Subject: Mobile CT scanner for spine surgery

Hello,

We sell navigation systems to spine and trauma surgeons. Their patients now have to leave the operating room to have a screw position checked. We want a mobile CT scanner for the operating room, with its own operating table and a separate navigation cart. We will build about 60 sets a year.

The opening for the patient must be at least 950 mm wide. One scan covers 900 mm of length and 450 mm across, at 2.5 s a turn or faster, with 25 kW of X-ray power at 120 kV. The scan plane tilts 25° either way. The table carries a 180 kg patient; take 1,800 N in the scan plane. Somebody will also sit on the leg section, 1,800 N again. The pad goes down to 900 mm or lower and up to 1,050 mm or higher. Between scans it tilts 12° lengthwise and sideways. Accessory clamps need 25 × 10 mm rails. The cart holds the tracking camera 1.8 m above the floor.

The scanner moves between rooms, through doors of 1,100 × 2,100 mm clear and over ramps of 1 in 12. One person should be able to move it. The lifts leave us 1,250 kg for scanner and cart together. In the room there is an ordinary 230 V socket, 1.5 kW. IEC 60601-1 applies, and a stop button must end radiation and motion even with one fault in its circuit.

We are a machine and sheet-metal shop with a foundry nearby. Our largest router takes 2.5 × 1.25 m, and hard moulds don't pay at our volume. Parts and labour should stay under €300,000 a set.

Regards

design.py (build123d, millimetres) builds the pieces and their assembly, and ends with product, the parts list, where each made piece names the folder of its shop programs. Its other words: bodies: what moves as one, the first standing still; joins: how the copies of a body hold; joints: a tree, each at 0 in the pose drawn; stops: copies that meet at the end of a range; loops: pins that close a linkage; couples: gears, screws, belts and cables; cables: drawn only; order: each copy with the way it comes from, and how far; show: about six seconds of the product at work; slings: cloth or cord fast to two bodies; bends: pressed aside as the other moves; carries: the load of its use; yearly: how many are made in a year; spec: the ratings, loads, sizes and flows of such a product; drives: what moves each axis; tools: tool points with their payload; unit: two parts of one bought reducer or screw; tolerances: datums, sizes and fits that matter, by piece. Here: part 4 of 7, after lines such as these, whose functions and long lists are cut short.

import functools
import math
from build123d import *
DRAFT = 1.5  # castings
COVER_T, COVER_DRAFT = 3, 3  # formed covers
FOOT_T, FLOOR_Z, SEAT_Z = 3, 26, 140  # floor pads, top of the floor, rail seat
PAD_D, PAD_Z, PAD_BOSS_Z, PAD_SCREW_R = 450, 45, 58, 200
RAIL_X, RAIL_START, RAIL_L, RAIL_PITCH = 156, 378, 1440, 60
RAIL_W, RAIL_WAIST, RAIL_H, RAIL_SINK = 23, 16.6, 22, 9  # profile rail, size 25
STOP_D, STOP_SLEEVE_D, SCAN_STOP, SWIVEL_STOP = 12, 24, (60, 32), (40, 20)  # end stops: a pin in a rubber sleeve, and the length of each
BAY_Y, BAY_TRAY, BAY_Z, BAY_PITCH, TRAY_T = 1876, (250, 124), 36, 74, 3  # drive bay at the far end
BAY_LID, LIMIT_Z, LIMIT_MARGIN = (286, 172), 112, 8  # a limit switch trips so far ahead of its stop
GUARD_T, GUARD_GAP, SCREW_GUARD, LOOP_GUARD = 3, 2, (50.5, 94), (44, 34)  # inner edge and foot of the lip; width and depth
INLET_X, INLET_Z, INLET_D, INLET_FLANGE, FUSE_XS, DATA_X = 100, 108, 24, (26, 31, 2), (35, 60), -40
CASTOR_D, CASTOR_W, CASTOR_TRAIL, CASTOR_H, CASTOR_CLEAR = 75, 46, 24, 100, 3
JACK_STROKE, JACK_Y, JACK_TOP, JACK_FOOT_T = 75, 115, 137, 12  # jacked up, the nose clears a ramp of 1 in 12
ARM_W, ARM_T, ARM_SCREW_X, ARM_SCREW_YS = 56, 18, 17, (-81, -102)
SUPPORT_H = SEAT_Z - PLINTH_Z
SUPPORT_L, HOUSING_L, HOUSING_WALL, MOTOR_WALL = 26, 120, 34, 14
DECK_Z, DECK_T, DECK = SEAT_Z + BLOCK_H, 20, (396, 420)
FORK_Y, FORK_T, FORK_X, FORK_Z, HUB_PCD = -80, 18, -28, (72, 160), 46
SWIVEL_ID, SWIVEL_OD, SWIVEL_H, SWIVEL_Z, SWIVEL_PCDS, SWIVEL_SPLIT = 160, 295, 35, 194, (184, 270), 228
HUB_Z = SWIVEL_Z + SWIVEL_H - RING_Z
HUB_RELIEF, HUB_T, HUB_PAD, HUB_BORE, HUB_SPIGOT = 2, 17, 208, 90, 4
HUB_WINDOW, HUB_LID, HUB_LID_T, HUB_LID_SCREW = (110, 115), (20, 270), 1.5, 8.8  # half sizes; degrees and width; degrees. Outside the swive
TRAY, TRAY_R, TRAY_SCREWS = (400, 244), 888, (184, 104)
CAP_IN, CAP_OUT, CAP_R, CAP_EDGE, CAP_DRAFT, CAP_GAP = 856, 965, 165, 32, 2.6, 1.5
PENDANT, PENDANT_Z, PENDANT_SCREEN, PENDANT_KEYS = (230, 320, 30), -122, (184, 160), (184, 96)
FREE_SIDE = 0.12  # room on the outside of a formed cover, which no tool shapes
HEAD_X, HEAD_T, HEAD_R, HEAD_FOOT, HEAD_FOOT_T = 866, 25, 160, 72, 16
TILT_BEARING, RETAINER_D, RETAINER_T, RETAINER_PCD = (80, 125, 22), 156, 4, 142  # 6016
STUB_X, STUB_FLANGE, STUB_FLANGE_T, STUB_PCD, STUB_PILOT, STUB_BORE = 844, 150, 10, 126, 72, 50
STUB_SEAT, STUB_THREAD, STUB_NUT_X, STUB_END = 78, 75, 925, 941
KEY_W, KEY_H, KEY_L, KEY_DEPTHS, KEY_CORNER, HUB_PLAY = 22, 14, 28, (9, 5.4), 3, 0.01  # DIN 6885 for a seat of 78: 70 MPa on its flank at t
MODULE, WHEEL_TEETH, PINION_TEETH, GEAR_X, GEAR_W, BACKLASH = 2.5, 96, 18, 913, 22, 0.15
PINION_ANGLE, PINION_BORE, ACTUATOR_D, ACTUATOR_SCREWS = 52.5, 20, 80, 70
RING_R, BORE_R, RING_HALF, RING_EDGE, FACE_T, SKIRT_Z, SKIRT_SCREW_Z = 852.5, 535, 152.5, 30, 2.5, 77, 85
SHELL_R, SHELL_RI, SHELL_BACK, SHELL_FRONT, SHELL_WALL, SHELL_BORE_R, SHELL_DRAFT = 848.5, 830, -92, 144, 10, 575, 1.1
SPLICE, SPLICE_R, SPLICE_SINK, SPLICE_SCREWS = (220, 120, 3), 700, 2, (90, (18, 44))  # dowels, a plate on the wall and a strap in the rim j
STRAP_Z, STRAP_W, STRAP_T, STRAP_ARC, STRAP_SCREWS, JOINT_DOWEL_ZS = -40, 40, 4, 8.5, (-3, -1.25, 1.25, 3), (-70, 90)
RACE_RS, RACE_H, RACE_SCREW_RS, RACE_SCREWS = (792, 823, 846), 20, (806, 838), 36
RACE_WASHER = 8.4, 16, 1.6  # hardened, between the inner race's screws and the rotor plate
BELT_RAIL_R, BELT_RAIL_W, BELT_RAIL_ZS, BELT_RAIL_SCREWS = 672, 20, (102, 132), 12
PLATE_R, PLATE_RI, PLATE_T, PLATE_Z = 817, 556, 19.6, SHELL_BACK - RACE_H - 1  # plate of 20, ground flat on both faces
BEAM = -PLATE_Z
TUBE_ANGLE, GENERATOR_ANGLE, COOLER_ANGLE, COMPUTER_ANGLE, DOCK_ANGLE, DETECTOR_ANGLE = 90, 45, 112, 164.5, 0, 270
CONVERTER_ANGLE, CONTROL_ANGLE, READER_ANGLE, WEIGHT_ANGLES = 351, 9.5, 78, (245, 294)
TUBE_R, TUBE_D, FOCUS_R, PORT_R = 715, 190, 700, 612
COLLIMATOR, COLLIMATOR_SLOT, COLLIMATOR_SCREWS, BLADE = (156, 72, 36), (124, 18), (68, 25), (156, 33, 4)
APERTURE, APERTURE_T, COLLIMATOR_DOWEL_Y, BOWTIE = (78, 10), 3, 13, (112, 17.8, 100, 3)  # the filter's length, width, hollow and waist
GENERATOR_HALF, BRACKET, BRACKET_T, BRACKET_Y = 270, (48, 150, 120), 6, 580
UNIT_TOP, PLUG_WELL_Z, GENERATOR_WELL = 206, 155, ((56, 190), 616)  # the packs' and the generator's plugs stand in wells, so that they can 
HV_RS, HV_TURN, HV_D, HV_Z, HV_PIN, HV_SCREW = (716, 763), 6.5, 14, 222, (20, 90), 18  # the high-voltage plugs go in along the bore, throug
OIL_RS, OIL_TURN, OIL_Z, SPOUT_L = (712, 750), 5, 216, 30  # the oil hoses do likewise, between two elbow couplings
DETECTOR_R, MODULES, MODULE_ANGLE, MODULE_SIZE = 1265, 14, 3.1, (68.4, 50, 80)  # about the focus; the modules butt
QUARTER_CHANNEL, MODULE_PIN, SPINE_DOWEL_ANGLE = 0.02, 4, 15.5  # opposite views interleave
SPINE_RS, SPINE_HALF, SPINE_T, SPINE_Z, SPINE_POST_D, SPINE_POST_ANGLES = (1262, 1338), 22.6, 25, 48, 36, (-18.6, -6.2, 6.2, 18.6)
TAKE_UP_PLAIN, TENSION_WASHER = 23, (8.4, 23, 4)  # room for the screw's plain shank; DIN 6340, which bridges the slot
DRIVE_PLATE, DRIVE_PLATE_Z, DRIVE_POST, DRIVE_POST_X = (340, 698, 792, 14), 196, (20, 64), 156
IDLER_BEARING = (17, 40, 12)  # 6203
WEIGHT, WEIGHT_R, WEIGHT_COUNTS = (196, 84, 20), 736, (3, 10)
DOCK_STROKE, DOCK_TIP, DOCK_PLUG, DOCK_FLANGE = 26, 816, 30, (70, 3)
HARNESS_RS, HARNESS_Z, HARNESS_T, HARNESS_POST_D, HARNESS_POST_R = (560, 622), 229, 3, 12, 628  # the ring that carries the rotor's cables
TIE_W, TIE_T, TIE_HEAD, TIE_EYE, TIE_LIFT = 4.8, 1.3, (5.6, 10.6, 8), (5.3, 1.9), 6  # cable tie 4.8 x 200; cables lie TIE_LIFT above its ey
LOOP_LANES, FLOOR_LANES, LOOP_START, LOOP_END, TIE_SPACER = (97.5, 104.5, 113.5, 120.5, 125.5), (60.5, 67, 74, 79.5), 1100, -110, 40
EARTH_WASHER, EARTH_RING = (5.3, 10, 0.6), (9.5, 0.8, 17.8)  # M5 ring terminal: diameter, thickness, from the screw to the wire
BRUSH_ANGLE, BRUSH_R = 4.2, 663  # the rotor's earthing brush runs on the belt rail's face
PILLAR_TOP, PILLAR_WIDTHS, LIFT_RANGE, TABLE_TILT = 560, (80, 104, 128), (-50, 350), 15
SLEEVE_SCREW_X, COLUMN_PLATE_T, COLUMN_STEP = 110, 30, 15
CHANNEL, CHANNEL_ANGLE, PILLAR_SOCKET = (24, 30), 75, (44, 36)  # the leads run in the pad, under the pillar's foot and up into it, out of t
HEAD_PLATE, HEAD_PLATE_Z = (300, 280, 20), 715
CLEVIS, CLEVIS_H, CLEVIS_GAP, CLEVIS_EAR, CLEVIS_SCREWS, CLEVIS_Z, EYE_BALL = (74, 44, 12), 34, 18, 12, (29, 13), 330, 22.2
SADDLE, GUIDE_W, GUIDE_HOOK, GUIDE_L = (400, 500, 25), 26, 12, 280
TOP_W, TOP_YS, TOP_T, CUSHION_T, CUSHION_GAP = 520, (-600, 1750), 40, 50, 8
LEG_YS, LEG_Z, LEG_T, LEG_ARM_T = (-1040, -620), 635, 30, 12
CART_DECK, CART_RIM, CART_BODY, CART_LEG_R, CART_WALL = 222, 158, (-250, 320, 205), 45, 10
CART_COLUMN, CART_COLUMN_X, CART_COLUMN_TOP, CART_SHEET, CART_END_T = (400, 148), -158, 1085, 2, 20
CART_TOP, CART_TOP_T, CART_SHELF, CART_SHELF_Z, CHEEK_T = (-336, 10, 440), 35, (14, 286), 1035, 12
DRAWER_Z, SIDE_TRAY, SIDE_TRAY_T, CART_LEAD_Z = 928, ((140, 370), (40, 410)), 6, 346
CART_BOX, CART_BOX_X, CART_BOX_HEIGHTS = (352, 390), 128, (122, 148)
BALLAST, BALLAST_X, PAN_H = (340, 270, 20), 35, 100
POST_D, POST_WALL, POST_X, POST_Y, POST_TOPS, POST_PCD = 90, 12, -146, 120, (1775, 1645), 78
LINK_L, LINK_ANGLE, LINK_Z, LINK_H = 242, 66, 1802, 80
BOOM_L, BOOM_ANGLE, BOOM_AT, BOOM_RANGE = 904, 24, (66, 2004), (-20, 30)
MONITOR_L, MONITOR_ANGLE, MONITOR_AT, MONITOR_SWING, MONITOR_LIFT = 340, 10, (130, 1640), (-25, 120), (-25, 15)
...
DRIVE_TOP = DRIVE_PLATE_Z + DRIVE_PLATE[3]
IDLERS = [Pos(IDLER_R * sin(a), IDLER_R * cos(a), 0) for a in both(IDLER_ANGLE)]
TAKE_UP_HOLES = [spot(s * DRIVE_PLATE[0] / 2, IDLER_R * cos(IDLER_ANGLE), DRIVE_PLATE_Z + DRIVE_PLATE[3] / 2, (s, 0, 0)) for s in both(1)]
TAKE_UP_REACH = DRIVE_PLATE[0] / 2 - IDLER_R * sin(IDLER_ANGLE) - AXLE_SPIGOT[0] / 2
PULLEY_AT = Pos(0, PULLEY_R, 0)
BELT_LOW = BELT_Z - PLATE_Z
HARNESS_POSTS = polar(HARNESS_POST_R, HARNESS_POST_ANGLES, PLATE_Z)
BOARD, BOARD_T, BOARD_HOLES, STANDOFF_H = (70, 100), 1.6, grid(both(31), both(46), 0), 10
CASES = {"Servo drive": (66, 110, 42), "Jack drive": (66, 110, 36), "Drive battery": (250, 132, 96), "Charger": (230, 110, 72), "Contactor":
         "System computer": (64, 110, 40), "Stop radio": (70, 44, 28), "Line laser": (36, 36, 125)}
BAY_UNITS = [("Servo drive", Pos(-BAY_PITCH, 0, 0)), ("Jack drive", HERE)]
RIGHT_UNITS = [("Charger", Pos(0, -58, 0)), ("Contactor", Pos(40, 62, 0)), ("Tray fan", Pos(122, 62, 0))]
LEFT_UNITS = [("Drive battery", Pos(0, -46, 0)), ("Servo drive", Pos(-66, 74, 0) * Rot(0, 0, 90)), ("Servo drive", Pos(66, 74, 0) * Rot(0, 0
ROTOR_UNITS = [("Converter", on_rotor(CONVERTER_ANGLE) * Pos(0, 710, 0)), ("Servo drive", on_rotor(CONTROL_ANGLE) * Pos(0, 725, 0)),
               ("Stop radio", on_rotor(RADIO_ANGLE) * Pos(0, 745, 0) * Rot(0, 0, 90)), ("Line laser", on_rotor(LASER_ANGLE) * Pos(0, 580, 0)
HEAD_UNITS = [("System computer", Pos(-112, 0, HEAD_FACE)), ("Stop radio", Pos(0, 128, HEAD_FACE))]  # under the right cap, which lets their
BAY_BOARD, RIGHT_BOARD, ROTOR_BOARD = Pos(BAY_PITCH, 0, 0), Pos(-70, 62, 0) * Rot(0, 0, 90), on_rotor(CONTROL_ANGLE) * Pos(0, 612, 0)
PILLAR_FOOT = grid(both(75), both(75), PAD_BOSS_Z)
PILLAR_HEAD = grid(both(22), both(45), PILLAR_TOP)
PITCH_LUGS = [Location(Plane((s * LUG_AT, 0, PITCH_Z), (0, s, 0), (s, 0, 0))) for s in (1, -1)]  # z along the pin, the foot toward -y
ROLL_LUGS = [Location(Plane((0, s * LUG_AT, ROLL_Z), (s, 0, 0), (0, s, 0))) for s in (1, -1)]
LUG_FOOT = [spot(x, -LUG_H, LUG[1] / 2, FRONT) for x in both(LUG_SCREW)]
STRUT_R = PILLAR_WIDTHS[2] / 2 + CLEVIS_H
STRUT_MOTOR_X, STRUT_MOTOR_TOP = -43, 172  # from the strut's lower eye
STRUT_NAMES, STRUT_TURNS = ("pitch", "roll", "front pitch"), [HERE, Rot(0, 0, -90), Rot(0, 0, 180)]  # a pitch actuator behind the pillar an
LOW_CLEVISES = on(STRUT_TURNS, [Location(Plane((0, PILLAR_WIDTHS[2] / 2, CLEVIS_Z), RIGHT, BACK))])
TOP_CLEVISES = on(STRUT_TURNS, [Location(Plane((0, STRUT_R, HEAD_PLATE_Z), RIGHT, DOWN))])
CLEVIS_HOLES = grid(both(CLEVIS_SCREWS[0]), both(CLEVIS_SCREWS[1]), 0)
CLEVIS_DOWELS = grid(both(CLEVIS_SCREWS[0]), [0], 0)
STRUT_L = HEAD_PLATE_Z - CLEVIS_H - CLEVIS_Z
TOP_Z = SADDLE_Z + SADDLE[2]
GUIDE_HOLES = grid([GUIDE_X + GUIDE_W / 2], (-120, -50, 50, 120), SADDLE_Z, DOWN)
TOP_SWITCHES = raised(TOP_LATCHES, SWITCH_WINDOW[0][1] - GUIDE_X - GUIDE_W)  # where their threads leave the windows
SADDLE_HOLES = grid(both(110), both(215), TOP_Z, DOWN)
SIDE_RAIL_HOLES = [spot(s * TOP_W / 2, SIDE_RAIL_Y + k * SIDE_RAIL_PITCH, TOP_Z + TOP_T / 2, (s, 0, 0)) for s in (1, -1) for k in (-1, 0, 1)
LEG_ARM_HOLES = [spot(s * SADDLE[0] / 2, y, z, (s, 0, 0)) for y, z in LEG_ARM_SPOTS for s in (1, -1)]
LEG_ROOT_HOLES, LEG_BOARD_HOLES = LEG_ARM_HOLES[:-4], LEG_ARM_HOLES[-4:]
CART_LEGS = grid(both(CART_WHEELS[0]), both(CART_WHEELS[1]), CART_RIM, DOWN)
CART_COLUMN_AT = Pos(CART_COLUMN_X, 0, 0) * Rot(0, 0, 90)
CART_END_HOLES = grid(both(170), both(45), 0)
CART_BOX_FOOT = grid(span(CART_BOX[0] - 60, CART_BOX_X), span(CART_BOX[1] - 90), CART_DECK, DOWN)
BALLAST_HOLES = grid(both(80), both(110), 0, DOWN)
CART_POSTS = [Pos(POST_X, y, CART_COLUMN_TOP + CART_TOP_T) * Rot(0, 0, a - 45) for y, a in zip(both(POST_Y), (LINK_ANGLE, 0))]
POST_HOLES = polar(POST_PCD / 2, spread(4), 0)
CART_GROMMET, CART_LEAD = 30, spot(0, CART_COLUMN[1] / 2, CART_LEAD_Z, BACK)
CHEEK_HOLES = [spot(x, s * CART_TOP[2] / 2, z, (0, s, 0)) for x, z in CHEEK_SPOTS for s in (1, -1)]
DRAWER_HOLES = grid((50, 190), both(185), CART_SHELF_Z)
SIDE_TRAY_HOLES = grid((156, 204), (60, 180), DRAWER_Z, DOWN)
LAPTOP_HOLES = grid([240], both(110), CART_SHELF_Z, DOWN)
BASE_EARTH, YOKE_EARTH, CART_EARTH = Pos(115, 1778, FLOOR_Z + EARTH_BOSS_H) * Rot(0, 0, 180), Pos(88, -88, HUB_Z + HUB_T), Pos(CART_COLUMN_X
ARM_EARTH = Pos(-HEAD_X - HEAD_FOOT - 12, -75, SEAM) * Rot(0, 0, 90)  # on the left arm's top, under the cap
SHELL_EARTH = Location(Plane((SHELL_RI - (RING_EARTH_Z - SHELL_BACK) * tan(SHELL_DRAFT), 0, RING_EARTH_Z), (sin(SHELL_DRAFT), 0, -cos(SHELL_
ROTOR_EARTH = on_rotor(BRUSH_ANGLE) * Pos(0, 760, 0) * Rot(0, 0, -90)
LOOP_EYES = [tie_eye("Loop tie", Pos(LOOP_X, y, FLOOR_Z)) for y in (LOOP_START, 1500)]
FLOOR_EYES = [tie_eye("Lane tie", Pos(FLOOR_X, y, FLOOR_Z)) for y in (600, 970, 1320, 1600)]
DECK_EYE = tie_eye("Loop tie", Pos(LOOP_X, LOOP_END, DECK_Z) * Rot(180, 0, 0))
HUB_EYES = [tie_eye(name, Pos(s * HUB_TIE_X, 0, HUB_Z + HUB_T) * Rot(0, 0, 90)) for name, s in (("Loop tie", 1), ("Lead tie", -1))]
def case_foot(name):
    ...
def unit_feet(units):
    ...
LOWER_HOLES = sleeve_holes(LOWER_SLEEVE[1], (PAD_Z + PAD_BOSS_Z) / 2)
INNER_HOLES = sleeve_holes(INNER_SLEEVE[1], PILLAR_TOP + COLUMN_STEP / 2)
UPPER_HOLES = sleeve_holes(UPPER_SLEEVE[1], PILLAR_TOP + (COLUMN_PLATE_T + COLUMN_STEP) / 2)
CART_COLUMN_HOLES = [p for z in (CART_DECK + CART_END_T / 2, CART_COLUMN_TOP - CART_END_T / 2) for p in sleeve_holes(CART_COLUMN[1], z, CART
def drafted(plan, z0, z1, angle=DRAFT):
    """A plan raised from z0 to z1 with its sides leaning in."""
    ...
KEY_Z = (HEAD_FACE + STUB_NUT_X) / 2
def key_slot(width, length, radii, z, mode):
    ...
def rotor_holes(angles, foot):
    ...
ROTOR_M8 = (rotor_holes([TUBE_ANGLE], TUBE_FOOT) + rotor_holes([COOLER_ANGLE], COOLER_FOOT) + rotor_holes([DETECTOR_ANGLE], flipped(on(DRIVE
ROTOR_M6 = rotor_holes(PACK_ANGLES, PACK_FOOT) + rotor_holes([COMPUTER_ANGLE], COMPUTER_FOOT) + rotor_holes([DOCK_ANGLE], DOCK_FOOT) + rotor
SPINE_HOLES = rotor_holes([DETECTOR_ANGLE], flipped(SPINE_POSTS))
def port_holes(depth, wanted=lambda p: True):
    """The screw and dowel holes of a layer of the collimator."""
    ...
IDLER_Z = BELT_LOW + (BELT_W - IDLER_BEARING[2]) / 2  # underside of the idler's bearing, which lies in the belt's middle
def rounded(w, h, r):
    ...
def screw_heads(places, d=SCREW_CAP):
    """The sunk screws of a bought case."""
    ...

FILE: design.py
def make_fuse_holder():
    with BuildPart() as holder:
        turned([(0, -40), (4.5, -40), (4.5, -12), (6, -12), (6, 0), (7.5, 0), (7.5, 2.5), (5.5, 2.5), (5.5, 7), (0, 7)])
        box(span(1.2), both(6), (5.5, 7), mode=CUT)  # the slot in its cap
    return holder.part


def make_case(name):
    w, d, h = CASES[name]
    with BuildPart() as case:
        box(span(w), span(d), (0, h - 12), 3)
        if name in ("Servo drive", "Jack drive", "Converter", "Charger", "System computer"):  # cooling fins beside a row of plugs
            for k in range(int((w - 22) / 8)):
                box((22 + 8 * k - w / 2, 25 + 8 * k - w / 2), span(d - 8), (h - 12, h))
            box((3 - w / 2, 16 - w / 2), span(d - 20), (h - 12, h))
        elif name == "Tray fan":
            ring(52, 58, h - 12, h)
            boss(24, 10, [Pos(0, 0, h - 12)])
        elif name == "Line laser":
            box(span(w), span(d), (h - 24, h), 3)
            hole(10, 3, [spot(0, -d / 2, BEAM, FRONT)])  # its lens lies in the scan plane
        else:  # lid and terminals
            box(span(w - 6), span(d - 6), (h - 12, h - 7), 3)
            boss(12, 7, grid([w / 2 - 16], both(d / 4), h - 7))
        hole(4, 14, case_foot(name))
    return case.part


def make_stop_button():
    with BuildPart() as button:
        turned([(0, -13), (11, -13), (11, 0.2), (14.5, 0.2), (14.5, 11), (9, 11), (9, 20), (20, 20), (20, 30), (16, 36), (8, 39), (0, 39)])
        box(both(7.5), both(7.5), (-45, -13))  # two opening contacts
    return button.part


def make_transport_camera():
    with BuildPart() as camera:
        turned([(0, -30), (10, -30), (10, 0), (15, 0), (15, 3), (11, 6), (6, 6), (5, 4), (0, 4)])
    return camera.part


def make_pane(size, t):
    with BuildPart() as pane:
        box(span(size[0]), span(size[1]), (-t, 0), 4)
    return pane.part


def make_keys(size, t, columns, rows):
    with BuildPart() as keys:
        box(span(size[0]), span(size[1]), (-t, 0), 4)
        with GridLocations(size[0] / (columns + 0.4), size[1] / (rows + 0.4), columns, rows):
            Cylinder(size[1] / (rows + 0.4) * 0.32, 0.4, align=LOW)
    return keys.part


def actuator_rotor(play):
    return [(0, GEAR_X - 44 - play), (30 + play, GEAR_X - 44 - play), (30 + play, GEAR_X - 10 + play), (20 + play, GEAR_X - 10 + play), (20 + play, GEAR_X - 1), (0, GEAR_X - 1)]


def make_tilt_actuator():
    with BuildPart() as case:
        boss(ACTUATOR_D - 0.02, 52, [Pos(0, 0, GEAR_X - 56)])
        box(span(84), span(84), (HEAD_FACE, HEAD_FACE + 8), 6)
        turned(actuator_rotor(0.05), mode=CUT)
        cleared(6, 8, raised(seen_from(PINION_AT, ACTUATOR_HOLES), 8))
    return case.part


def make_tilt_output():
    with BuildPart() as shaft:
        turned(actuator_rotor(0))
        boss(PINION_BORE - 0.01, GEAR_W + 1.8, [Pos(0, 0, GEAR_X - 1)])
        box((0, PINION_BORE / 2 + 2.5), span(5.98), (GEAR_X + 1, GEAR_X + GEAR_W - 1))  # its key
        hole(6, 16, [Pos(0, 0, GEAR_X + GEAR_W + 0.8)])
    return shaft.part


def make_key():
    with BuildPart() as key:
        key_slot(KEY_W - 0.02, KEY_L - 0.1, (STUB_SEAT / 2 - KEY_DEPTHS[0], STUB_SEAT / 2 - KEY_DEPTHS[0] + KEY_H), KEY_Z - 2, Mode.ADD)
    return key.part


def make_encoder_ring():
    with BuildPart() as part:
        turned([(STUB_SEAT / 2, HEAD_FACE), (47, HEAD_FACE), (47, HEAD_FACE + 1), (54, HEAD_FACE + 1), (54, STUB_NUT_X), (STUB_SEAT / 2, STUB_NUT_X)])
        box((0, STUB_SEAT / 2 + KEY_DEPTHS[1]), span(KEY_W), (HEAD_FACE, STUB_NUT_X), mode=CUT)
    return part.part


def make_encoder_reader():
    with BuildPart() as reader:
        box(both(21), (82, 102), (HEAD_FACE, HEAD_FACE + 26), 2)
        box(both(21), (55, 102), (HEAD_FACE + 12, HEAD_FACE + 26), 2)
        cleared(4, 26, raised(READER_HOLES, 26))
    return reader.part


def hv_sockets():
    hole(HV_PIN[0] + 0.2, HV_PIN[1] + 1, HV_SOCKETS)
    hole(4, 10, on(HV_SOCKETS, HV_HOLES))


def oil_elbows(low, way):
    boss(22, OIL_Z + 11 - low, raised(OIL_PORTS, low))
    boss(18, SPOUT_L, on(OIL_PORTS, [spot(0, 0, OIL_Z, way)]))


def make_hv_plug():
    """An elbow on a flange; its cable leaves along x."""
    with BuildPart() as plug:
        boss(*HV_PIN, [Pos(0, 0, -HV_PIN[1])])
        box(both(13), span(2 * HV_SCREW + 9), (0, 4), 6)
        boss(26, HV_Z - UNIT_TOP + 13)
        boss(20, SPOUT_L, [spot(0, 0, HV_Z - UNIT_TOP, RIGHT)])
        cleared(4, 4, raised(HV_HOLES, 4))
    return plug.part


def make_tube():
    with BuildPart() as tube:
        r = TUBE_D / 2
        turned([(0, 28), (r - 8, 28), (r, 36), (r, 150), (r - 5, 150), (r - 5, 158), (r, 158), (r, 176), (r - 10, 186), (48, 186), (44, 208), (0, 208)], Pos(0, TUBE_R, 0))
        box(both(68), (644, 766), (0, 30), 10)
        box(span(COLLIMATOR[0]), (PORT_R, TUBE_R - 30), span(COLLIMATOR[1] + 8, BEAM), 4)  # beam port
        box((56, 110), (684, 790), (100, UNIT_TOP), 10)  # the block of the high-voltage sockets
        hv_sockets()
        oil_elbows(180, LEFT)
        hole(8, 18, TUBE_FOOT)
        hole(6, 16, on([PORT], PORT_HOLES))
        hole(8, 13, TUBE_DOWELS[:1])
        dowel_slots(13, TUBE_DOWELS[1:], TUBE_DOWELS[0])
        hole(6, 9, on([PORT], PORT_DOWELS))
    return tube.part


def make_blade():
    with BuildPart() as blade:
        box(span(BLADE[0]), (COLLIMATOR[1] / 2 - BLADE[1], COLLIMATOR[1] / 2), (0, BLADE[2]))
        port_holes(BLADE[2], lambda p: p.Y > 0)
    return blade.part


def make_jaw():
    with BuildPart() as jaw:
        box((JAW_X, COLLIMATOR[0] / 2), span(COLLIMATOR[1]), (0, BLADE[2]))
        port_holes(BLADE[2], lambda p: p.X > 0)
    return jaw.part


def make_aperture_plate():
    with BuildPart() as plate:
        box(span(COLLIMATOR[0]), span(COLLIMATOR[1]), (0, APERTURE_T), 8)
        box(span(APERTURE[0]), span(APERTURE[1]), (0, APERTURE_T), mode=CUT)
        port_holes(APERTURE_T)
    return plate.part


def make_generator():
    side = [(115, 562), (225, 515), (GENERATOR_HALF, 515), (GENERATOR_HALF, 752), (195, 785)]
    outline, (xs, y1) = side + [(-x, y) for x, y in side[::-1]], GENERATOR_WELL
    clips = [Rot(0, 0, (TUBE_ANGLE - GENERATOR_ANGLE) / 2 - HV_TURN) * Pos(0, r, 0) for r in HV_RS]
    with BuildPart() as tank:
        prism(outline, UNIT_TOP - 26, Pos(0, 0, 26))
        boss(8, 3, [Pos(x * 0.955, 660 + (y - 660) * 0.9, UNIT_TOP) for x, y in outline] + grid((150, 205), (610, 665, 720), UNIT_TOP) + grid([0], (574, 772), UNIT_TOP))  # lid screws
        for s in both(1):  # a service cover in each end, and the ends' screws
            box(span(4, s * GENERATOR_HALF), (708, 744), (96, 180), mode=CUT)
            screw_heads([spot(s * GENERATOR_HALF, y, z, (s, 0, 0)) for y in (530, 565) for z in (45, 100, 145)] + [spot(s * GENERATOR_HALF, y, 192, (s, 0, 0)) for y in (635, 685, 735)])
        box(xs, (500, y1), (PLUG_WELL_Z, HV_Z), 6, CUT)
        hv_sockets()
        for at in clips:  # they hold the cables half way
            box(both(6), both(12), (UNIT_TOP, HV_Z + 4), at=at)
            hole(HV_D + 0.2, 12, [at * spot(6, 0, HV_Z, RIGHT)])
        hole(8, 16, on(BRACKETS, BRACKET_SIDE))
    return tank.part


def make_cooler():
    with BuildPart() as cooler:
        box(both(142), (672, 768), (0, 196), 5)
        for x in both(70):
            ring(112, 124, 0, 12, spot(x, 672, 104, FRONT))  # fans
            boss(46, 10, [spot(x, 672, 104, FRONT)])
        box((-110, 40), (606, 672), (0, 30), 4)
        boss(58, 170, [spot(-125, 620, 36, RIGHT)])  # pump
        oil_elbows(190, RIGHT)
        box(span(90), span(50), (-2, 0), 24, CUT, Location(Plane((-50, 768, 104), RIGHT, BACK)))  # filler cover
        box(both(90), (680, 756), (0, 20), 10, CUT)  # it blows out through its foot and the rotor plate
        hole(8, 18, COOLER_FOOT)
    return cooler.part


def make_computer():
    with BuildPart() as case:
        box(both(130), (620, 765), (0, 160), 6)
        for x in range(-120, 121, 12):
            box(span(4, x), (626, 759), (160, 174))
        boss(10, 30, grid(both(100), [640], 174))  # aerials
        box(both(110), (632, 648), (160, 176))
        hole(6, 16, COMPUTER_FOOT)
    return case.part


def make_battery_pack():
    with BuildPart() as pack:
        box(both(39), (560, 784), (0, 200), 5)
        box(both(39), (560, 810), (26, 200), 5)
        for x in both(39):
            for y in (650, 700):
                box(span(6, x), span(6, y), (0, 200), mode=CUT)
        box(both(40), (550, 636), (PLUG_WELL_Z, 200), mode=CUT)
        box(both(33), (574, 616), (PLUG_WELL_Z, PLUG_WELL_Z + 8), 3)  # fuse, power plugs and the monitor's plugs
        for z in (32, 78, 124):
            box(both(26), (560, 563), span(36, z), mode=CUT)  # vents
        hole(6, 16, PACK_FOOT)
    return pack.part


def make_detector_module():
    w, d, h = MODULE_SIZE
    with BuildPart() as module:
        box(span(w), (0, d - 12), (0, h))
        for x in range(-30, 31, 10):
            box(span(3, x), (d - 12, d), (0, h))
        hole(5, 12, MODULE_FOOT)
        boss(MODULE_PIN - 0.02, 5, raised(MODULE_PINS, -5))  # locating pins
    return module.part


def make_dock():
    with BuildPart() as dock:
        box(both(20), (620, 780), (0, 40), 4)
        box(both(8), (630, 772), (40, BEAM))
        boss(44, 160, [spot(0, 620, BEAM, BACK)])
        turned([(0, 690), (12.05, 690), (12.05, 704 + DOCK_STROKE), (8.03, 704 + DOCK_STROKE), (8.03, 781), (0, 781)], spot(0, 0, BEAM, BACK), CUT)
        hole(6, 16, DOCK_FOOT)
    return dock.part


def make_dock_plug():
    r = DOCK_PLUG / 2
    with BuildPart() as plug:
        turned([(0, 690), (12, 690), (12, 704), (8, 704), (8, 786), (r, 786), (r, DOCK_TIP - 3), (r - 3, DOCK_TIP), (0, DOCK_TIP)], spot(0, 0, BEAM, BACK))
    return plug.part


def make_dock_socket():
    r, body, rim, face, z = DOCK_PLUG / 2 + 0.1, STUB_BORE / 2 - 0.2, DOCK_FLANGE[0] / 2, STUB_X - 10 - DOCK_FLANGE[1], DOCK_TIP + DOCK_STROKE
    with BuildPart() as socket:
        turned([(r + 3, face), (rim, face), (rim, STUB_X - 10), (body, STUB_X - 10), (body, z + 20), (0, z + 20), (0, z), (r, z), (r, face + 3)])
        cleared(3, DOCK_FLANGE[1], raised(DOCK_HOLES, DOCK_FLANGE[1]))
    return socket.part


def make_scale_reader():
    with BuildPart() as reader:
        box(both(16), (622, 646), (0, 24), 3)
        box(both(7), (626, 642), (24, BELT_LOW + 4), 2)
        box(both(16), (624, BELT_RAIL_R - BELT_RAIL_W - 6), (BELT_LOW + 4, BELT_LOW + 18), 2)
        hole(6, 16, READER_FOOT)
    return reader.part


def make_earthing_brush():
    face = BELT_RAIL_ZS[0] - PLATE_Z
    with BuildPart() as brush:
        box(both(10), span(40, BRUSH_R), (0, 22), 3)
        box(both(8), span(20, BRUSH_R), (22, face - 4), 2)
        box(both(5), span(12, BRUSH_R), (face - 4, face))  # the brush, pushed back against its spring
        hole(6, 16, BRUSH_FOOT)
    return brush.part


def make_pillar(stage):
    w = PILLAR_WIDTHS[stage]
    z0, z1 = ((PAD_BOSS_Z, 470), (100, 510), (135, PILLAR_TOP))[stage]
    with BuildPart() as tube:
        box(span(w), span(w), (z0, z1), 10)
        if stage:
            box(span(PILLAR_WIDTHS[stage - 1] + 0.1), span(PILLAR_WIDTHS[stage - 1] + 0.1), (z0, z1 - (25 if stage == 2 else 0)), 10, CUT)
        else:
            box(both(90), both(90), (z0, z0 + 12), 12)
            cleared(10, 12, raised(PILLAR_FOOT, 12))
            hole(*PILLAR_SOCKET, [spot(0, 0, z0, DOWN)])
        if stage == 2:
            hole(10, 22, PILLAR_HEAD)
            hole(8, 11, on(LOW_CLEVISES, CLEVIS_HOLES))
            hole(7.97, 11, on(LOW_CLEVISES, CLEVIS_DOWELS))
    return tube.part


def rod_eye(z):
    """The outer ring of a spherical eye, with its shank toward the actuator."""
    turned([(0, -5.5), (11, -5.5), (15, -4.5), (15, 4.5), (11, 5.5), (0, 5.5)], spot(0, 0, z, RIGHT))
    box(both(4.5), both(7), (z - 30, z - 10) if z else (10, 30))
    with Locations((0, 0, z)):
        Sphere(EYE_BALL / 2 + 0.04, mode=CUT)


def make_eye_ball():
    with BuildPart() as ball:
        Sphere(EYE_BALL / 2)
        Box(EYE_BALL, EYE_BALL, CLEVIS_GAP - 0.2, mode=KEEP)
        Hole(6)
    return ball.part


def make_strut_case():
    with BuildPart() as case:
        rod_eye(0)
        turned([(0, 27), (21, 27), (21, 215), (11.03, 215), (11.03, 70), (0, 70)])
        box((-62, 0), both(20), (27, 62), 12)  # gear head
        boss(38, STRUT_MOTOR_TOP - 62, [Pos(STRUT_MOTOR_X, 0, 62)])
    return case.part


def make_strut_rod():
    with BuildPart() as rod:
        rod_eye(STRUT_L)
        boss(22, STRUT_L - 26 - 110, [Pos(0, 0, 110)])
    return rod.part


def bellows_body(inset):
    z0, folds = PILLAR_TOP + COLUMN_PLATE_T, 10
    with BuildPart() as body:
        for k in range(folds + 1):
            with BuildSketch(Plane.XY.offset(z0 + (HEAD_PLATE_Z - z0) * k / folds)):
                grow = 5 * (k % 2) - inset
                RectangleRounded(346 - 72 * min(k / (folds - 2), 1) + 2 * grow - 10 * (k == folds - 1), 280 - 14 * k / folds + 2 * grow, 24 + grow)
        loft(ruled=True)
    return body.part


def make_bellows():
    with BuildPart() as bellows:
        add(bellows_body(0))
        add(bellows_body(2), mode=CUT)
    return bellows.part


def make_table_board():
    with BuildPart() as board:
        box(span(TOP_W), TOP_YS, (TOP_Z, TOP_Z + TOP_T), 30)
        chamfer(board.edges().group_by(Axis.Z)[0], 8)
        hole(10, 24, SADDLE_HOLES)
        hole(6, 20, SIDE_RAIL_HOLES)
    return board.part


def make_cushion(w, length, t):
    with BuildPart() as pad:
        box(span(w), span(length), (0, t), 30)
        fillet(pad.edges().group_by(Axis.Z)[-1], 12)
    return pad.part


def make_leg_board():
    with BuildPart() as board:
        box(span(SADDLE[0]), LEG_YS, (LEG_Z, LEG_Z + LEG_T), 16)
        hole(10, 22, LEG_BOARD_HOLES)
    return board.part


def tub_body(inset, top):
    with BuildPart() as body:
        add(drafted(rounded(TUB[0] - 2 * inset, TUB[1] - 2 * inset, 36 - inset), inset, top, -TUB_DRAFT))
        fillet(body.edges().group_by(Axis.Z)[0], 24 - inset)
    return body.part


def make_instrument_tray():
    with BuildPart() as tub:
        add(tub_body(0, TUB[2]))
        box(span(496), span(454), (TUB[2], 150), 48)
        fillet(tub.edges().group_by(Axis.Z)[-1], 5)
        add(tub_body(TUB_WALL, 151), mode=CUT)
    return tub.part


def make_tray_foam():
    """Cut out for a set of instruments."""
    long_slots = [(span(150, -125), span(16, 25)), (span(210, -95), span(18, -60)), (span(200, -100), span(20, -125)), (span(26, 35), span(24, -150))]
    deep_slots = [(span(52, 160), span(330, -12)), (span(16, 80), span(230, -35)), (span(36, 80), span(70, 70)), (span(40, -175), span(90, 120)), (span(22, -110), span(100, 105))]
    with BuildPart() as foam:
        add(tub_body(TUB_WALL, FOAM_TOP))
        for xs, ys in long_slots + deep_slots:
            box(xs, ys, (FOAM_TOP - 25, FOAM_TOP), 6, CUT)
        hole(18, 25, [Pos(x, y, FOAM_TOP) for x, y in ((-45, 55), (-20, 20), (5, 0), (5, 95), (28, 70))])
    return foam.part


def make_cart_box(level):
    h = CART_BOX_HEIGHTS[level]
    with BuildPart() as case:
        box(span(CART_BOX[0], CART_BOX_X), span(CART_BOX[1]), (4, h), 14)
        fillet(case.edges().group_by(Axis.Z)[-1], 4)
        box(span(CART_BOX[0] - 16, CART_BOX_X), span(CART_BOX[1] - 16), (0, 4), 8)
        hole(*((8, 24) if level else (9, h)), on([Pos(0, 0, -CART_DECK)], CART_BOX_FOOT))
        if level:  # the latch of the computer's front door
            box(span(16, CART_BOX_X + CART_BOX[0] / 2 - 26), (-CART_BOX[1] / 2 - 2, 0), (h - 70, h - 8), 1)
    return case.part


def make_transformer_pan():
    with BuildPart() as pan:
        box(span(BALLAST[0]), span(BALLAST[1]), (-PAN_H, 0), 30)
        box(span(BALLAST[0] + 30), span(CART_BOX[1]), (-PAN_H, -28), 30)
        cleared(10, PAN_H, raised(BALLAST_HOLES, PAN_H), sunk=PAN_H - 6)
    return pan.part


def make_drawer():
    x0 = CART_COLUMN_X + CART_COLUMN[1] / 2 + 4
    with BuildPart() as drawer:
        box((x0, 220), span(CART_COLUMN[0]), (DRAWER_Z, CART_SHELF_Z), 8)
        box((x0, CART_SHELF[0] - 2), span(CART_COLUMN[0]), (DRAWER_Z, CART_COLUMN_TOP - 1), 8)
        box((220, 228), span(CART_COLUMN[0] - 30), (938, CART_SHELF_Z - 12))
        box((224, 228), both(60), (990, 1010), mode=CUT)
        for s in both(1):  # the seam of its front frame
            box(span(SEAM_GROOVE, 176), span(2 * SEAM_GROOVE, s * CART_COLUMN[0] / 2), (DRAWER_Z, CART_SHELF_Z), mode=CUT)
        hole(5, 12, DRAWER_HOLES + SIDE_TRAY_HOLES)
    return drawer.part


LAPTOP_LID = Location(Plane((215, 0, CART_SHELF_Z + 32), BACK, (cos(31), 0, sin(31))))  # y up the screen


def make_laptop():
    with BuildPart() as laptop:
        box((165, 268), both(150), (CART_SHELF_Z + 15, CART_SHELF_Z + 40), 8)
        box(both(155), (0, 315), (-20, 0), 10, at=LAPTOP_LID)
        box(both(132), (48, 288), (-2, 0), 4, CUT, LAPTOP_LID)
        hole(5, 12, raised(LAPTOP_HOLES, -15))
    return laptop.part


def make_arm_socket(travel=None):
    with BuildPart() as socket:
        turned([(0, 0), (49, 0), (49, SOCKET_H - 3), (46, SOCKET_H), (0, SOCKET_H)])
        cleared(6, SOCKET_H, raised(on([Rot(0, 0, 45)], POST_HOLES), SOCKET_H), sunk=7)
        pivot_seat(Pos(0, 0, SOCKET_H) * Rot(180, 0, 0), travel and (-travel[1], -travel[0]))
    return socket.part


def make_camera_link():
    with BuildPart() as link:
        boss(62, LINK_H - 0.05, [Pos(0, 0, 0.05)])
        box((0, LINK_L), both(21), (6, LINK_H - 4))
        boss(72, LINK_H - 0.05, [Pos(LINK_L, 0, 0.05)])
        pivot_pin(Rot(180, 0, 0))
        pivot_seat(Pos(LINK_L, 0, LINK_H) * Rot(180, 0, 0))
    return link.part


def knuckle(x, z):
    """A hinge across an arm: z points into the half that stands still."""
    return Pos(x, 0, z) * Rot(-90, 0, 0)


def knuckle_half(d, at, moving):
    s = -1 if moving else 1
    turned([(0, s * 0.03), (d / 2, s * 0.03), (d / 2, s * 22), (d / 2 - 4, s * 26), (d / 4, s * 28), (0, s * 28)], at)
    screw_heads([at * spot(0, 0, s * 28, (0, 0, s))], 10)


def beam(length, angle, heights):
    """The tapered body of a spring arm, from a knuckle at the origin."""
    with BuildPart() as arm:
        for x, h in zip((0, 0.16, 0.88, 1), heights):
            with BuildSketch(Plane.YZ.offset(length * x)):
                RectangleRounded(50, h, 14)
        loft(ruled=True)
    return arm.part.rotate(Axis.Y, -angle)

def make_camera_riser():
    at = knuckle(*BOOM_AT)
    with BuildPart() as riser:
        turned([(0, LINK_Z + LINK_H + 0.05), (36, LINK_Z + LINK_H + 0.05), (36, 2064), (31, 2070), (0, 2070)])
        hole(122, 40, [at])
        knuckle_half(120, at, False)
        pivot_pin(Pos(0, 0, LINK_Z + LINK_H) * Rot(180, 0, 0))
        pivot_seat(at, BOOM_RANGE)
    return riser.part


BOOM_TIP = (BOOM_L * cos(BOOM_ANGLE), BOOM_L * sin(BOOM_ANGLE))


def make_camera_boom():
    root, tip = knuckle(0, 0), knuckle(*BOOM_TIP)
    with BuildPart() as boom:
        add(beam(BOOM_L, BOOM_ANGLE, (112, 74, 62, 84)))
        boss(122, 40, raised([root], -0.03), CUT)
        hole(92, 40, raised([tip], 0.03))
        knuckle_half(120, root, True)
        knuckle_half(90, tip, False)
        ring(110, 124, -24, -1, root * Rot(0, 0, -BOOM_ANGLE - 40), arc=80)
        pivot_pin(root, lug=True)
        pivot_seat(tip, (-BOOM_RANGE[1], -BOOM_RANGE[0]))
        along = Rot(0, -BOOM_ANGLE, 0)
        for s in both(1):  # the seam of the cable cover underneath, and its screws
            box((90, BOOM_L - 50), span(2 * SEAM_GROOVE, s * 25), span(SEAM_GROOVE, -19), mode=CUT, at=along)
            screw_heads([along * spot(76, s * 25, z, (0, s, 0)) for z in (-8, -27)])
        box(span(26, 0.4 * BOOM_L), (-26, -19), (-6, 20), 2, CUT, along)  # the spring is set through this
    return boom.part


def make_drop_tube():
    with BuildPart() as tube:
        knuckle_half(90, knuckle(0, 0), True)
        box((20, DROP_X + 16), (-20, -1), (-60, 8), 4)
        boss(46, DROP_L - 48, [Pos(DROP_X, 0, -DROP_L)])
        pivot_pin(knuckle(0, 0), lug=True)
        pivot_seat(Pos(DROP_X, 0, -DROP_L))
        screw_heads([Pos(DROP_X, 0, 0) * p for z in (-148, -306) for p in radial(23, spread(3, 240), z)])
    return tube.part


def make_tracking_camera():
    w, d, h = CAMERA_BAR
    with BuildPart() as camera:
        side = [(w / 2, -8), (w / 2, 52), (w / 2 - 70, h - 22), (60, h - 8)]
        prism([(78 + x, z) for x, z in side + [(-x, z) for x, z in side[::-1]]], d, Location(Plane.XZ.offset(-30 - d)), 16)
        fillet(camera.edges().filter_by(Plane.XZ), 10)
        for s in both(1):  # the pods of the two outer lenses
            prism([(78 + s * x, z) for x, z in ((w / 2 - 112, -12), (w / 2 - 4, -12), (w / 2 - 4, 54), (w / 2 - 62, 98), (w / 2 - 112, 98))], d - 6, Location(Plane.XZ.offset(-12 - d)), 10)
        box(span(46, 124), (26, 44), (h - 30, h - 16), 3)  # socket cover
        box(span(w - 226, 78), span(2 * SEAM_GROOVE, 30), span(SEAM_GROOVE, 58), mode=CUT)
        screw_heads([spot(x, 30, 82, FRONT) for x in span(140, 78)])
        hole(56, 4, [spot(78 + x, 30 + d, 42, BACK) for x in (-205, 0, 205)])  # lenses
        boss(46, 26, [Pos(0, 0, -26.05)])
        box((0, 60), (-12, 70), (-26, -4), 10)
        turned([(0, -155), (10, -155), (14, -146), (14, -100), (9, -70), (12, -24), (0, -24)], Pos(24, 0, 0))  # handle
        pivot_pin(HERE)
    return camera.part


MONITOR_HUB = POST_TOPS[1] + SOCKET_H
MONITOR_TIP = (MONITOR_L * cos(MONITOR_ANGLE), MONITOR_L * sin(MONITOR_ANGLE))
VESA = [spot(MONITOR_TIP[0] + 44, y, MONITOR_TIP[1] - 130 + z, LEFT) for y in both(50) for z in both(50)]  # VESA 100


def make_monitor_hub():
    at = knuckle(*MONITOR_AT)
    with BuildPart() as hub:
        turned([(0, MONITOR_HUB + 0.05), (31, MONITOR_HUB + 0.05), (31, 1766), (26, 1772), (0, 1772)])
        prism([(0, MONITOR_HUB + 14), (84, MONITOR_HUB + 14), (100, MONITOR_AT[1]), (140, MONITOR_AT[1]), (124, 1750), (0, 1750)], 18, Location(Plane.XZ.offset(-20)), 6)
        knuckle_half(84, at, False)
        pivot_pin(Pos(0, 0, MONITOR_HUB) * Rot(180, 0, 0), lug=True)
        pivot_seat(at, MONITOR_LIFT)
    return hub.part


def make_monitor_arm():
    root, (x, z) = knuckle(0, 0), MONITOR_TIP
    with BuildPart() as arm:
        add(beam(MONITOR_L, MONITOR_ANGLE, (50, 56, 56, 64)))
        boss(86, 40, raised([root], -0.03), CUT)
        knuckle_half(84, root, True)
        boss(74, 54, raised([knuckle(x, z)], -27))
        box((x + 4, x + 40), both(20), (z - 150, z + 20), 6)
        box((x + 38, x + 44), both(60), (z - 190, z - 70))
        cleared(4, 6, raised(VESA, 6))
        pivot_pin(root, lug=True)
    return arm.part


MONITOR_FACE = Location(Plane((MONITOR_TIP[0] + 44 + MONITOR[2], 0, MONITOR_TIP[1] - 143), BACK, RIGHT))


def make_monitor():
    w, h, t = MONITOR
    with BuildPart() as monitor:
        box(span(w), span(h), (-t, 0), 16, at=MONITOR_FACE)
        fillet(monitor.edges().group_by(Axis.X)[0], 10)
        box(span(w - 40), span(h - 40), (-2, 0), 4, CUT, MONITOR_FACE)
        with BuildSketch(Plane(MONITOR_FACE).offset(-12)):  # the bezel's seam
            RectangleRounded(w + 2, h + 2, 17)
            RectangleRounded(w - 2 * SEAM_GROOVE, h - 2 * SEAM_GROOVE, 16 - SEAM_GROOVE, mode=CUT)
        extrude(amount=SEAM_GROOVE, mode=CUT)
        hole(4, 10, VESA)
    return monitor.part


# Where the copies stand
CASTOR = (CASTOR_D, CASTOR_W, CASTOR_TRAIL, CASTOR_H)
RAISED_CASTORS = raised(CASTORS, CASTOR_CLEAR)
CART_CASTORS = [CART * Pos(p.position.X, p.position.Y, 0) * Rot(0, 0, a) for p, a in zip(CART_LEGS, (170, 90, 160, 130))]
RIGHT_PIVOT, LEFT_PIVOT = PIVOTS
PINION = LEFT_PIVOT * PINION_AT * Rot(0, 0, 90 + PINION_ANGLE - 180 / PINION_TEETH)
RIGHT_TRAY, LEFT_TRAY = raised(on([YOKE], BELLY), TRAY_R)
DRIVE = RING * on_rotor(DETECTOR_ANGLE)
SPIN_MOTOR = DRIVE * PULLEY_AT * Pos(0, 0, DRIVE_PLATE_Z) * Rot(180, 0, 180)
TUBE, GENERATOR = RING * on_rotor(TUBE_ANGLE), RING * on_rotor(GENERATOR_ANGLE)
FACES = [RING, RING * Rot(0, 180, 0)]
PENDANT_AT = LEFT_PIVOT * Pos(0, PENDANT_Z, CAP_OUT + FREE_SIDE + 8.5)
KEY_PANEL = YOKE * BELLY[0] * PANEL_AT * Pos(0, 0, FREE_SIDE)
TRAYS = [(BAY * Pos(0, 0, TRAY_T), BAY_UNITS), (RIGHT_TRAY * Pos(0, 0, TRAY_T), RIGHT_UNITS), (LEFT_TRAY * Pos(0, 0, TRAY_T), LEFT_UNITS)]
UNITS = [(name, at * place) for at, units in TRAYS + [(RING, ROTOR_UNITS), (RIGHT_PIVOT, HEAD_UNITS)] for name, place in units]
BOARD_SEATS = [TRAYS[0][0] * BAY_BOARD, TRAYS[1][0] * RIGHT_BOARD, RING * ROTOR_BOARD]
STRUTS = on(STRUT_TURNS, [Pos(0, STRUT_R, CLEVIS_Z)])
CLEVISES = LOW_CLEVISES + TOP_CLEVISES
CUSHION_L = (TOP_YS[1] - TOP_YS[0] - 2 * CUSHION_GAP) / 3
CART_PAN = CART * Pos(BALLAST_X, 0, CART_DECK - 2 * CART_WALL)
TUB_AT = Pos(0, sum(LEG_YS) / 2 - 10, LEG_Z + LEG_T + 35)
SOCKETS = [CART * Pos(POST_X, y, z) * Rot(0, 0, a) for y, z, a in zip(both(POST_Y), POST_TOPS, (LINK_ANGLE, 0))]
LINK = SOCKETS[0] * Pos(0, 0, SOCKET_H)
RISER = CART * Pos(POST_X + LINK_L * cos(LINK_ANGLE), LINK_L * sin(LINK_ANGLE) - POST_Y, 0)
BOOM = RISER * Pos(BOOM_AT[0], 0, BOOM_AT[1])
DROP = BOOM * Pos(BOOM_TIP[0], 0, BOOM_TIP[1])
TRACKER = DROP * Pos(DROP_X, 0, -DROP_L)
MONITOR_POST = CART * Pos(POST_X, POST_Y, 0)
MONITOR_ARM = MONITOR_POST * Pos(MONITOR_AT[0], 0, MONITOR_AT[1])


HV_PLUGS = on([TUBE], HV_SOCKETS) + on(on([GENERATOR], HV_SOCKETS), SIDES[1:])
EARTH_POINTS = [BASE_EARTH, YOKE * YOKE_EARTH, CART * CART_EARTH, YOKE * ARM_EARTH, RING * SIDES[1] * SHELL_EARTH, RING * ROTOR_EARTH]
HUB_TIES = on([YOKE], HUB_EYES)


def castor_wheels(frames, size):
    return on(frames, [spot(0, size[2], size[0] / 2, RIGHT)])


# Screws: thread, length, button head or cap head, and the faces that their heads bear on
# Those on the rotor, the drives, the castors and the table head are set with thread locker, which is not listed as a join
SCREWS = {
    "Pad screw": (10, 25, False, raised(PAD_HOLES, PAD_Z - SEAT_LOW - 11)),
    "Rail screw": (6, 25, False, raised(RAIL_HOLES, RAIL_H - RAIL_SINK)),
    "Jack screw": (10, 30, False, raised(on(JACKS, JACK_FOOT), JACK_FOOT_T)),
    "Castor arm screw": (8, 35, False, raised(on(JACKS, ARM_HOLES), ARM_T)),
    "Hood screw": (5, 12, True, raised(on(JACKS, JACK_HEAD), COVER_T + FREE_SIDE)),
    "Support screw": (8, 100, False, raised(SUPPORT_HOLES, SUPPORT_H + GUARD_T)),
    "Loop guard screw": (5, 12, True, raised(on([LOOP_GUARD_AT], LOOP_GUARD_HOLES), GUARD_T)),
    "Bearing lid screw": (4, 10, False, raised(on([SCREW_AXIS], HOUSING_LID), RETAINER_T)),
    "Scan motor screw": (5, 16, False, raised(on([SCREW_AXIS], SERVO_HOLES), HOUSING_L + 8)),
    "Ball nut screw": (6, 25, False, raised(on([NUT_FRAME], NUT_HOLES), 12)),
    "Inlet screw": (3, 10, True, raised(on([INLET, DATA_SOCKET], INLET_HOLES), INLET_FLANGE[2])),
    "Coupling screw": (4, 12, False, on([SCREW_AXIS], COUPLING_HOLES)),
    "Bay tray screw": (5, 12, False, raised(on([BAY], BAY_HOLES), TRAY_T)),
    "Bay lid screw": (6, 16, True, raised(BAY_LID_HOLES, TRAY_T)),
    "Unit screw": (4, 12, True, [p for at, units in TRAYS for p in raised(on([at], unit_feet(units)), TRAY_T)]),
    "Board screw": (3, 6, False, raised(on(BOARD_SEATS, BOARD_HOLES), STANDOFF_H + BOARD_T)),
    "Carriage screw": (8, 22, False, raised(on([CARRIAGE], on(BLOCKS, BLOCK_TOP)) + on([NUT_FRAME], NUT_TOP), DECK_T - 9)),
    "Wheel jack screw": (8, 20, False, raised(on([CARRIAGE], WHEEL_JACK_FOOT), 10)),
    "Wheel bracket screw": (8, 35, False, raised(on([CARRIAGE], FORK_HOLES), FORK_T)),
    "Hub screw": (8, 20, False, raised(on([CARRIAGE * WHEEL_AXLE], HUB_HOLES), FORK_T - 8.5)),
    "Swivel outer screw": (10, 40, False, raised(on([CARRIAGE], SWIVEL_OUTER), SWIVEL_H - 11)),
    "Swivel inner screw": (10, 35, False, raised(on([YOKE], SWIVEL_INNER), HUB_Z + HUB_T)),
    "Tray screw": (5, 12, False, raised(on([RIGHT_TRAY, LEFT_TRAY], TRAY_HOLES), TRAY_T)),
    "Belly screw": (5, 12, True, raised(on(on([YOKE], BELLY), BELLY_HOLES), COVER_T)),
    "Hub lid screw": (4, 10, True, raised(on([YOKE], HUB_LID_HOLES), HUB_LID_T)),
    "Head screw": (10, 40, False, raised(on(PIVOTS, HEAD_FOOT_HOLES), HEAD_FOOT_T)),
    "Retainer screw": (6, 16, False, raised(on([LEFT_PIVOT], RETAINER_HOLES), RETAINER_T)),
    "Head unit screw": (4, 35, False, raised(on([RIGHT_PIVOT], unit_feet(HEAD_UNITS)), HEAD_T)),
    "Panel screw": (4, 8, True, flipped(raised(on([YOKE * BELLY[0] * PANEL_AT], PANEL_HOLES), -COVER_T))),
    "Actuator screw": (6, 20, False, raised(on([LEFT_PIVOT], ACTUATOR_HOLES), 8)),
    "Pinion screw": (6, 16, True, [PINION * Pos(0, 0, GEAR_X + GEAR_W + 3)]),
    "Reader screw": (4, 35, False, raised(on([RIGHT_PIVOT], READER_HOLES), 26)),
    "Cap screw": (5, 12, True, raised(on(PIVOTS, CAP_HOLES), CAP_R + 3 * FREE_SIDE - HEAD_R - (HEAD_X + HEAD_T / 2 - CAP_IN - 4) * tan(CAP_DRAFT))),
    "Holster screw": (4, 8, True, flipped(raised(on([LEFT_PIVOT], HOLSTER_HOLES), -COVER_T))),
    "Stub screw": (8, 25, False, raised(on(PIVOTS, STUB_HOLES), STUB_FLANGE_T)),
    "Belt rail screw": (6, 25, True, raised(on([RING], BELT_RAIL_HOLES), SHELL_FRONT - BELT_RAIL_ZS[1])),
    "Outer race screw": (8, 35, False, raised(on([RING], OUTER_RACE), RACE_H)),
    "Splice screw": (6, 10, True, raised(on([RING], on(SPLICES, SPLICE_HOLES)), SPLICE[2])),
    "Strap screw": (6, 14, True, raised(on([RING], on(STRAPS, STRAP_HOLES)), STRAP_T)),
    "Clip screw": (5, 16, True, raised(on([RING], on(CLIP_TURNS, [CLIP_HOLE])), SHELL_WALL)),
    "Skirt screw": (4, 16, True, on(FACES, radial(RING_R, SKIRT_ANGLES, SKIRT_SCREW_Z))),
    "Inner race screw": (8, 35, False, raised(on([RING], INNER_RACE), PLATE_T + RACE_WASHER[2])),
    "Rotor M8 screw": (8, 35, False, raised(on([RING], ROTOR_M8), PLATE_T)),
    "Rotor M6 screw": (6, 30, False, raised(on([RING], ROTOR_M6), PLATE_T)),
    "Rotor M4 screw": (4, 30, False, raised(on([RING], unit_feet(ROTOR_UNITS)), PLATE_T)),
    "Spine screw": (8, 90, False, raised(on([RING], SPINE_HOLES), PLATE_T)),
    "Module screw": (5, 30, False, raised(on([DRIVE], on(MODULE_FRAMES, MODULE_FOOT)), SPINE_T - 6)),
    "Collimator screw": (6, 60, False, raised(on([TUBE * PORT], PORT_HOLES), JAW_TOP)),
    "Generator side screw": (8, 20, False, raised(on([GENERATOR], on(BRACKETS, BRACKET_SIDE)), BRACKET_T)),
    "Generator foot screw": (8, 25, False, raised(on([GENERATOR], on(BRACKETS, BRACKET_FOOT)), BRACKET_T)),
    "High-voltage plug screw": (4, 12, False, raised(on(HV_PLUGS, HV_HOLES), 4)),
    **{name: (10, (count + 1) * WEIGHT[2], False, raised(on([RING], rotor_holes([a], WEIGHT_HOLES)), count * WEIGHT[2])) for name, a, count in zip(("Weight screw", "Long weight screw"), WEIGHT_ANGLES, WEIGHT_COUNTS)},
    "Drive plate screw": (8, 20, False, raised(on([DRIVE], on(DRIVE_POSTS, POST_ENDS)), DRIVE_TOP - 8)),
    "Spin motor screw": (5, 16, False, raised(on([DRIVE * PULLEY_AT], SERVO_HOLES), DRIVE_TOP - 6)),
    "Idler screw": (8, 10, True, raised(on([DRIVE], IDLERS), IDLER_Z + IDLER_BEARING[2] + 1.6)),
    "Tension screw": (8, 30, False, flipped(raised(on([DRIVE], IDLERS), DRIVE_PLATE_Z - TENSION_WASHER[2]))),
    "Take-up screw": (6, 50, False, raised(on([DRIVE], TAKE_UP_HOLES), 50 - TAKE_UP_REACH)),
    "Harness screw": (6, 12, True, raised(on([RING], HARNESS_POSTS), HARNESS_Z + HARNESS_T)),
    "Dock socket screw": (3, 8, True, raised(on([RIGHT_PIVOT], DOCK_HOLES), DOCK_FLANGE[1])),
    "Tie screw": (5, 10, True, raised(LOOP_EYES + FLOOR_EYES + HUB_TIES, TIE_EYE[1])),
    "Deck tie screw": (5, 50, False, raised([CARRIAGE * DECK_EYE], TIE_SPACER + TIE_EYE[1])),

    "Earth screw": (5, 10, False, raised(EARTH_POINTS, EARTH_WASHER[2] + EARTH_RING[1])),
    "Pillar foot screw": (10, 30, False, raised(PILLAR_FOOT, 12)),
    "Pillar head screw": (10, 35, False, raised(PILLAR_HEAD, COLUMN_PLATE_T - 11)),
    "Pitch lug screw": (10, 35, False, raised(on(PITCH_LUGS, LUG_FOOT), COLUMN_PLATE_T - 11)),
    "Roll lug screw": (10, 25, False, raised(on(ROLL_LUGS, LUG_FOOT), HEAD_PLATE[2] - 11)),
    "Low clevis screw": (8, 22, False, raised(on(LOW_CLEVISES, CLEVIS_HOLES), CLEVIS[2])),
    "Top clevis screw": (8, 30, False, raised(on(TOP_CLEVISES, CLEVIS_HOLES), CLEVIS[2])),
    "Sleeve screw": (4, 8, True, LOWER_HOLES + INNER_HOLES + UPPER_HOLES),
    "Guide screw": (8, 45, False, raised(on(SIDES, GUIDE_HOLES), HEAD_PLATE[2] + 14.1 - 9)),
    "Saddle screw": (10, 35, False, raised(SADDLE_HOLES, SADDLE[2] - 11)),
    "Leg arm screw": (10, 30, False, raised(LEG_ARM_HOLES, LEG_ARM_T)),
    "Ballast screw": (10, 45, False, raised(on([CART_PAN], BALLAST_HOLES), BALLAST[2] + 6)),
    "Cart box screw": (8, 160, False, raised(on([CART], CART_BOX_FOOT), 2 * CART_WALL)),
    "Column end screw": (8, 35, False, raised(raised(on([CART * CART_COLUMN_AT], CART_END_HOLES), CART_DECK) + flipped(raised(on([CART * CART_COLUMN_AT], CART_END_HOLES), CART_COLUMN_TOP)), CART_END_T)),
    "Cart column screw": (6, 12, True, on([CART * CART_COLUMN_AT], CART_COLUMN_HOLES)),
    "Post screw": (6, 40, False, raised(flipped(on([CART], on(CART_POSTS, POST_HOLES))), CART_TOP_T - 7)),
    "Socket screw": (6, 35, False, raised(on(SOCKETS, on([Rot(0, 0, 45)], POST_HOLES)), SOCKET_H - 7)),
    "Cheek screw": (6, 25, True, raised(on([CART], CHEEK_HOLES), CHEEK_T)),
    "Drawer screw": (5, 20, False, raised(on([CART], DRAWER_HOLES), 9)),
    "Side tray screw": (5, 16, True, raised(on([CART], SIDE_TRAY_HOLES), SIDE_TRAY_T)),
    "Laptop screw": (5, 25, False, on([CART], LAPTOP_HOLES)),
    "Monitor screw": (4, 14, False, raised(on([MONITOR_ARM], VESA), 6)),
}

AT = {
    **{name: places for name, (_, _, _, places) in SCREWS.items()},
    **{name: [at for unit, at in UNITS if unit == name] for name in CASES},
    **{name: [HERE] for name in ("Base", "Column pad", "Pillar foot", "Pillar middle", "Pillar top", "Column plate", "Cardan cross", "Head plate", "Bellows", "Saddle", "Table board", "Leg board")},
    **{name: [CARRIAGE] for name in ("Carriage", "Wheel jack", "Wheel stage", "Wheel slide", "Wheel bracket", "Swivel outer ring", "Swivel inner ring")},
    **{name: [RING] for name in ("Belt rail", "Scan window", "Outer race", "Inner race", "Rotor plate", "Harness ring")},
    **{name: [DRIVE] for name in ("Detector spine", "Drive plate", "Spin belt")},
    **{name: [CART] for name in ("Cart base", "Cart top", "Cart shelf", "Drawer", "Side tray", "Laptop")},
    **{name: [SCREW_AXIS] for name in ("Ball screw", "Motor housing", "Bearing lid", "Coupling")},
    **{name: PIVOTS for name in ("Stub shaft", "Stub key")},
    **{name: [LEFT_PIVOT] for name in ("Pivot head", "Bearing retainer")},
    **{name: [HERE] for name in ("Screw guard", "Motor guard", "Sleeve wiper")},
    "Floating head": [RIGHT_PIVOT],
    "Loop guard": [LOOP_GUARD_AT],
    "Data socket": [DATA_SOCKET],
    "Key panel": [KEY_PANEL],
    "Floor pad": grid(both(190), (0, 370, 1880), 0) + grid(both(130), [1060 - 200, 1060 + 340], 0),
    "Rail": [Pos(x, RAIL_START + RAIL_L / 2, SEAT_Z) for x in both(RAIL_X)],
    "Rail block": on([CARRIAGE], BLOCKS),
    "Scan stop pin": raised(SCAN_STOPS, SCAN_STOP[1] - SCAN_STOP[0]),
    "Scan stop sleeve": SCAN_STOPS,
    "Swivel stop pin": raised(on([CARRIAGE], STOP_HOLES), SWIVEL_STOP[1] - SWIVEL_STOP[0]),
    "Swivel stop sleeve": on([CARRIAGE], STOP_HOLES),
    "Loop tie": LOOP_EYES + raised([CARRIAGE * DECK_EYE], TIE_SPACER) + HUB_TIES[:1],
    "Lane tie": FLOOR_EYES,
    "Lead tie": HUB_TIES[1:],
    "Tie spacer": [CARRIAGE * DECK_EYE],
    "Earth washer": EARTH_POINTS,
    "Earth terminal": raised(EARTH_POINTS, EARTH_WASHER[2]),
    "Proximity switch": raised(LIMIT_HOLES, 15) + flipped(raised(on([CARRIAGE], LATCH_SENSORS), LATCH_SENSOR_Y - LATCH_FACE)) + raised(on([LEFT_PIVOT], TILT_SWITCHES), GEAR_X - HEAD_FACE - 2),
    "Mains inlet": [INLET],
    "Safety bumper": BUMPERS,
    "Fuse holder": FUSE_HOLES,
    "Bay tray": [BAY],
    "Bay lid": [Pos(0, 0, SEAT_Z)],
    "Standoff": on(BOARD_SEATS, BOARD_HOLES),
    "Switch nut": raised(LIMIT_HOLES, (SEAT_Z - LIMIT_Z + 7.5) * tan(DRAFT)) + on([CARRIAGE], LATCH_SENSORS) + on([LEFT_PIVOT], TILT_SWITCHES) + flipped(TOP_SWITCHES),
    "Cap grommet": [LEFT_PIVOT * PENDANT_LEAD],
    "Cart grommet": on(on([CART * CART_COLUMN_AT], SIDES), [CART_LEAD]),
    "Interlock board": raised(BOARD_SEATS, STANDOFF_H),
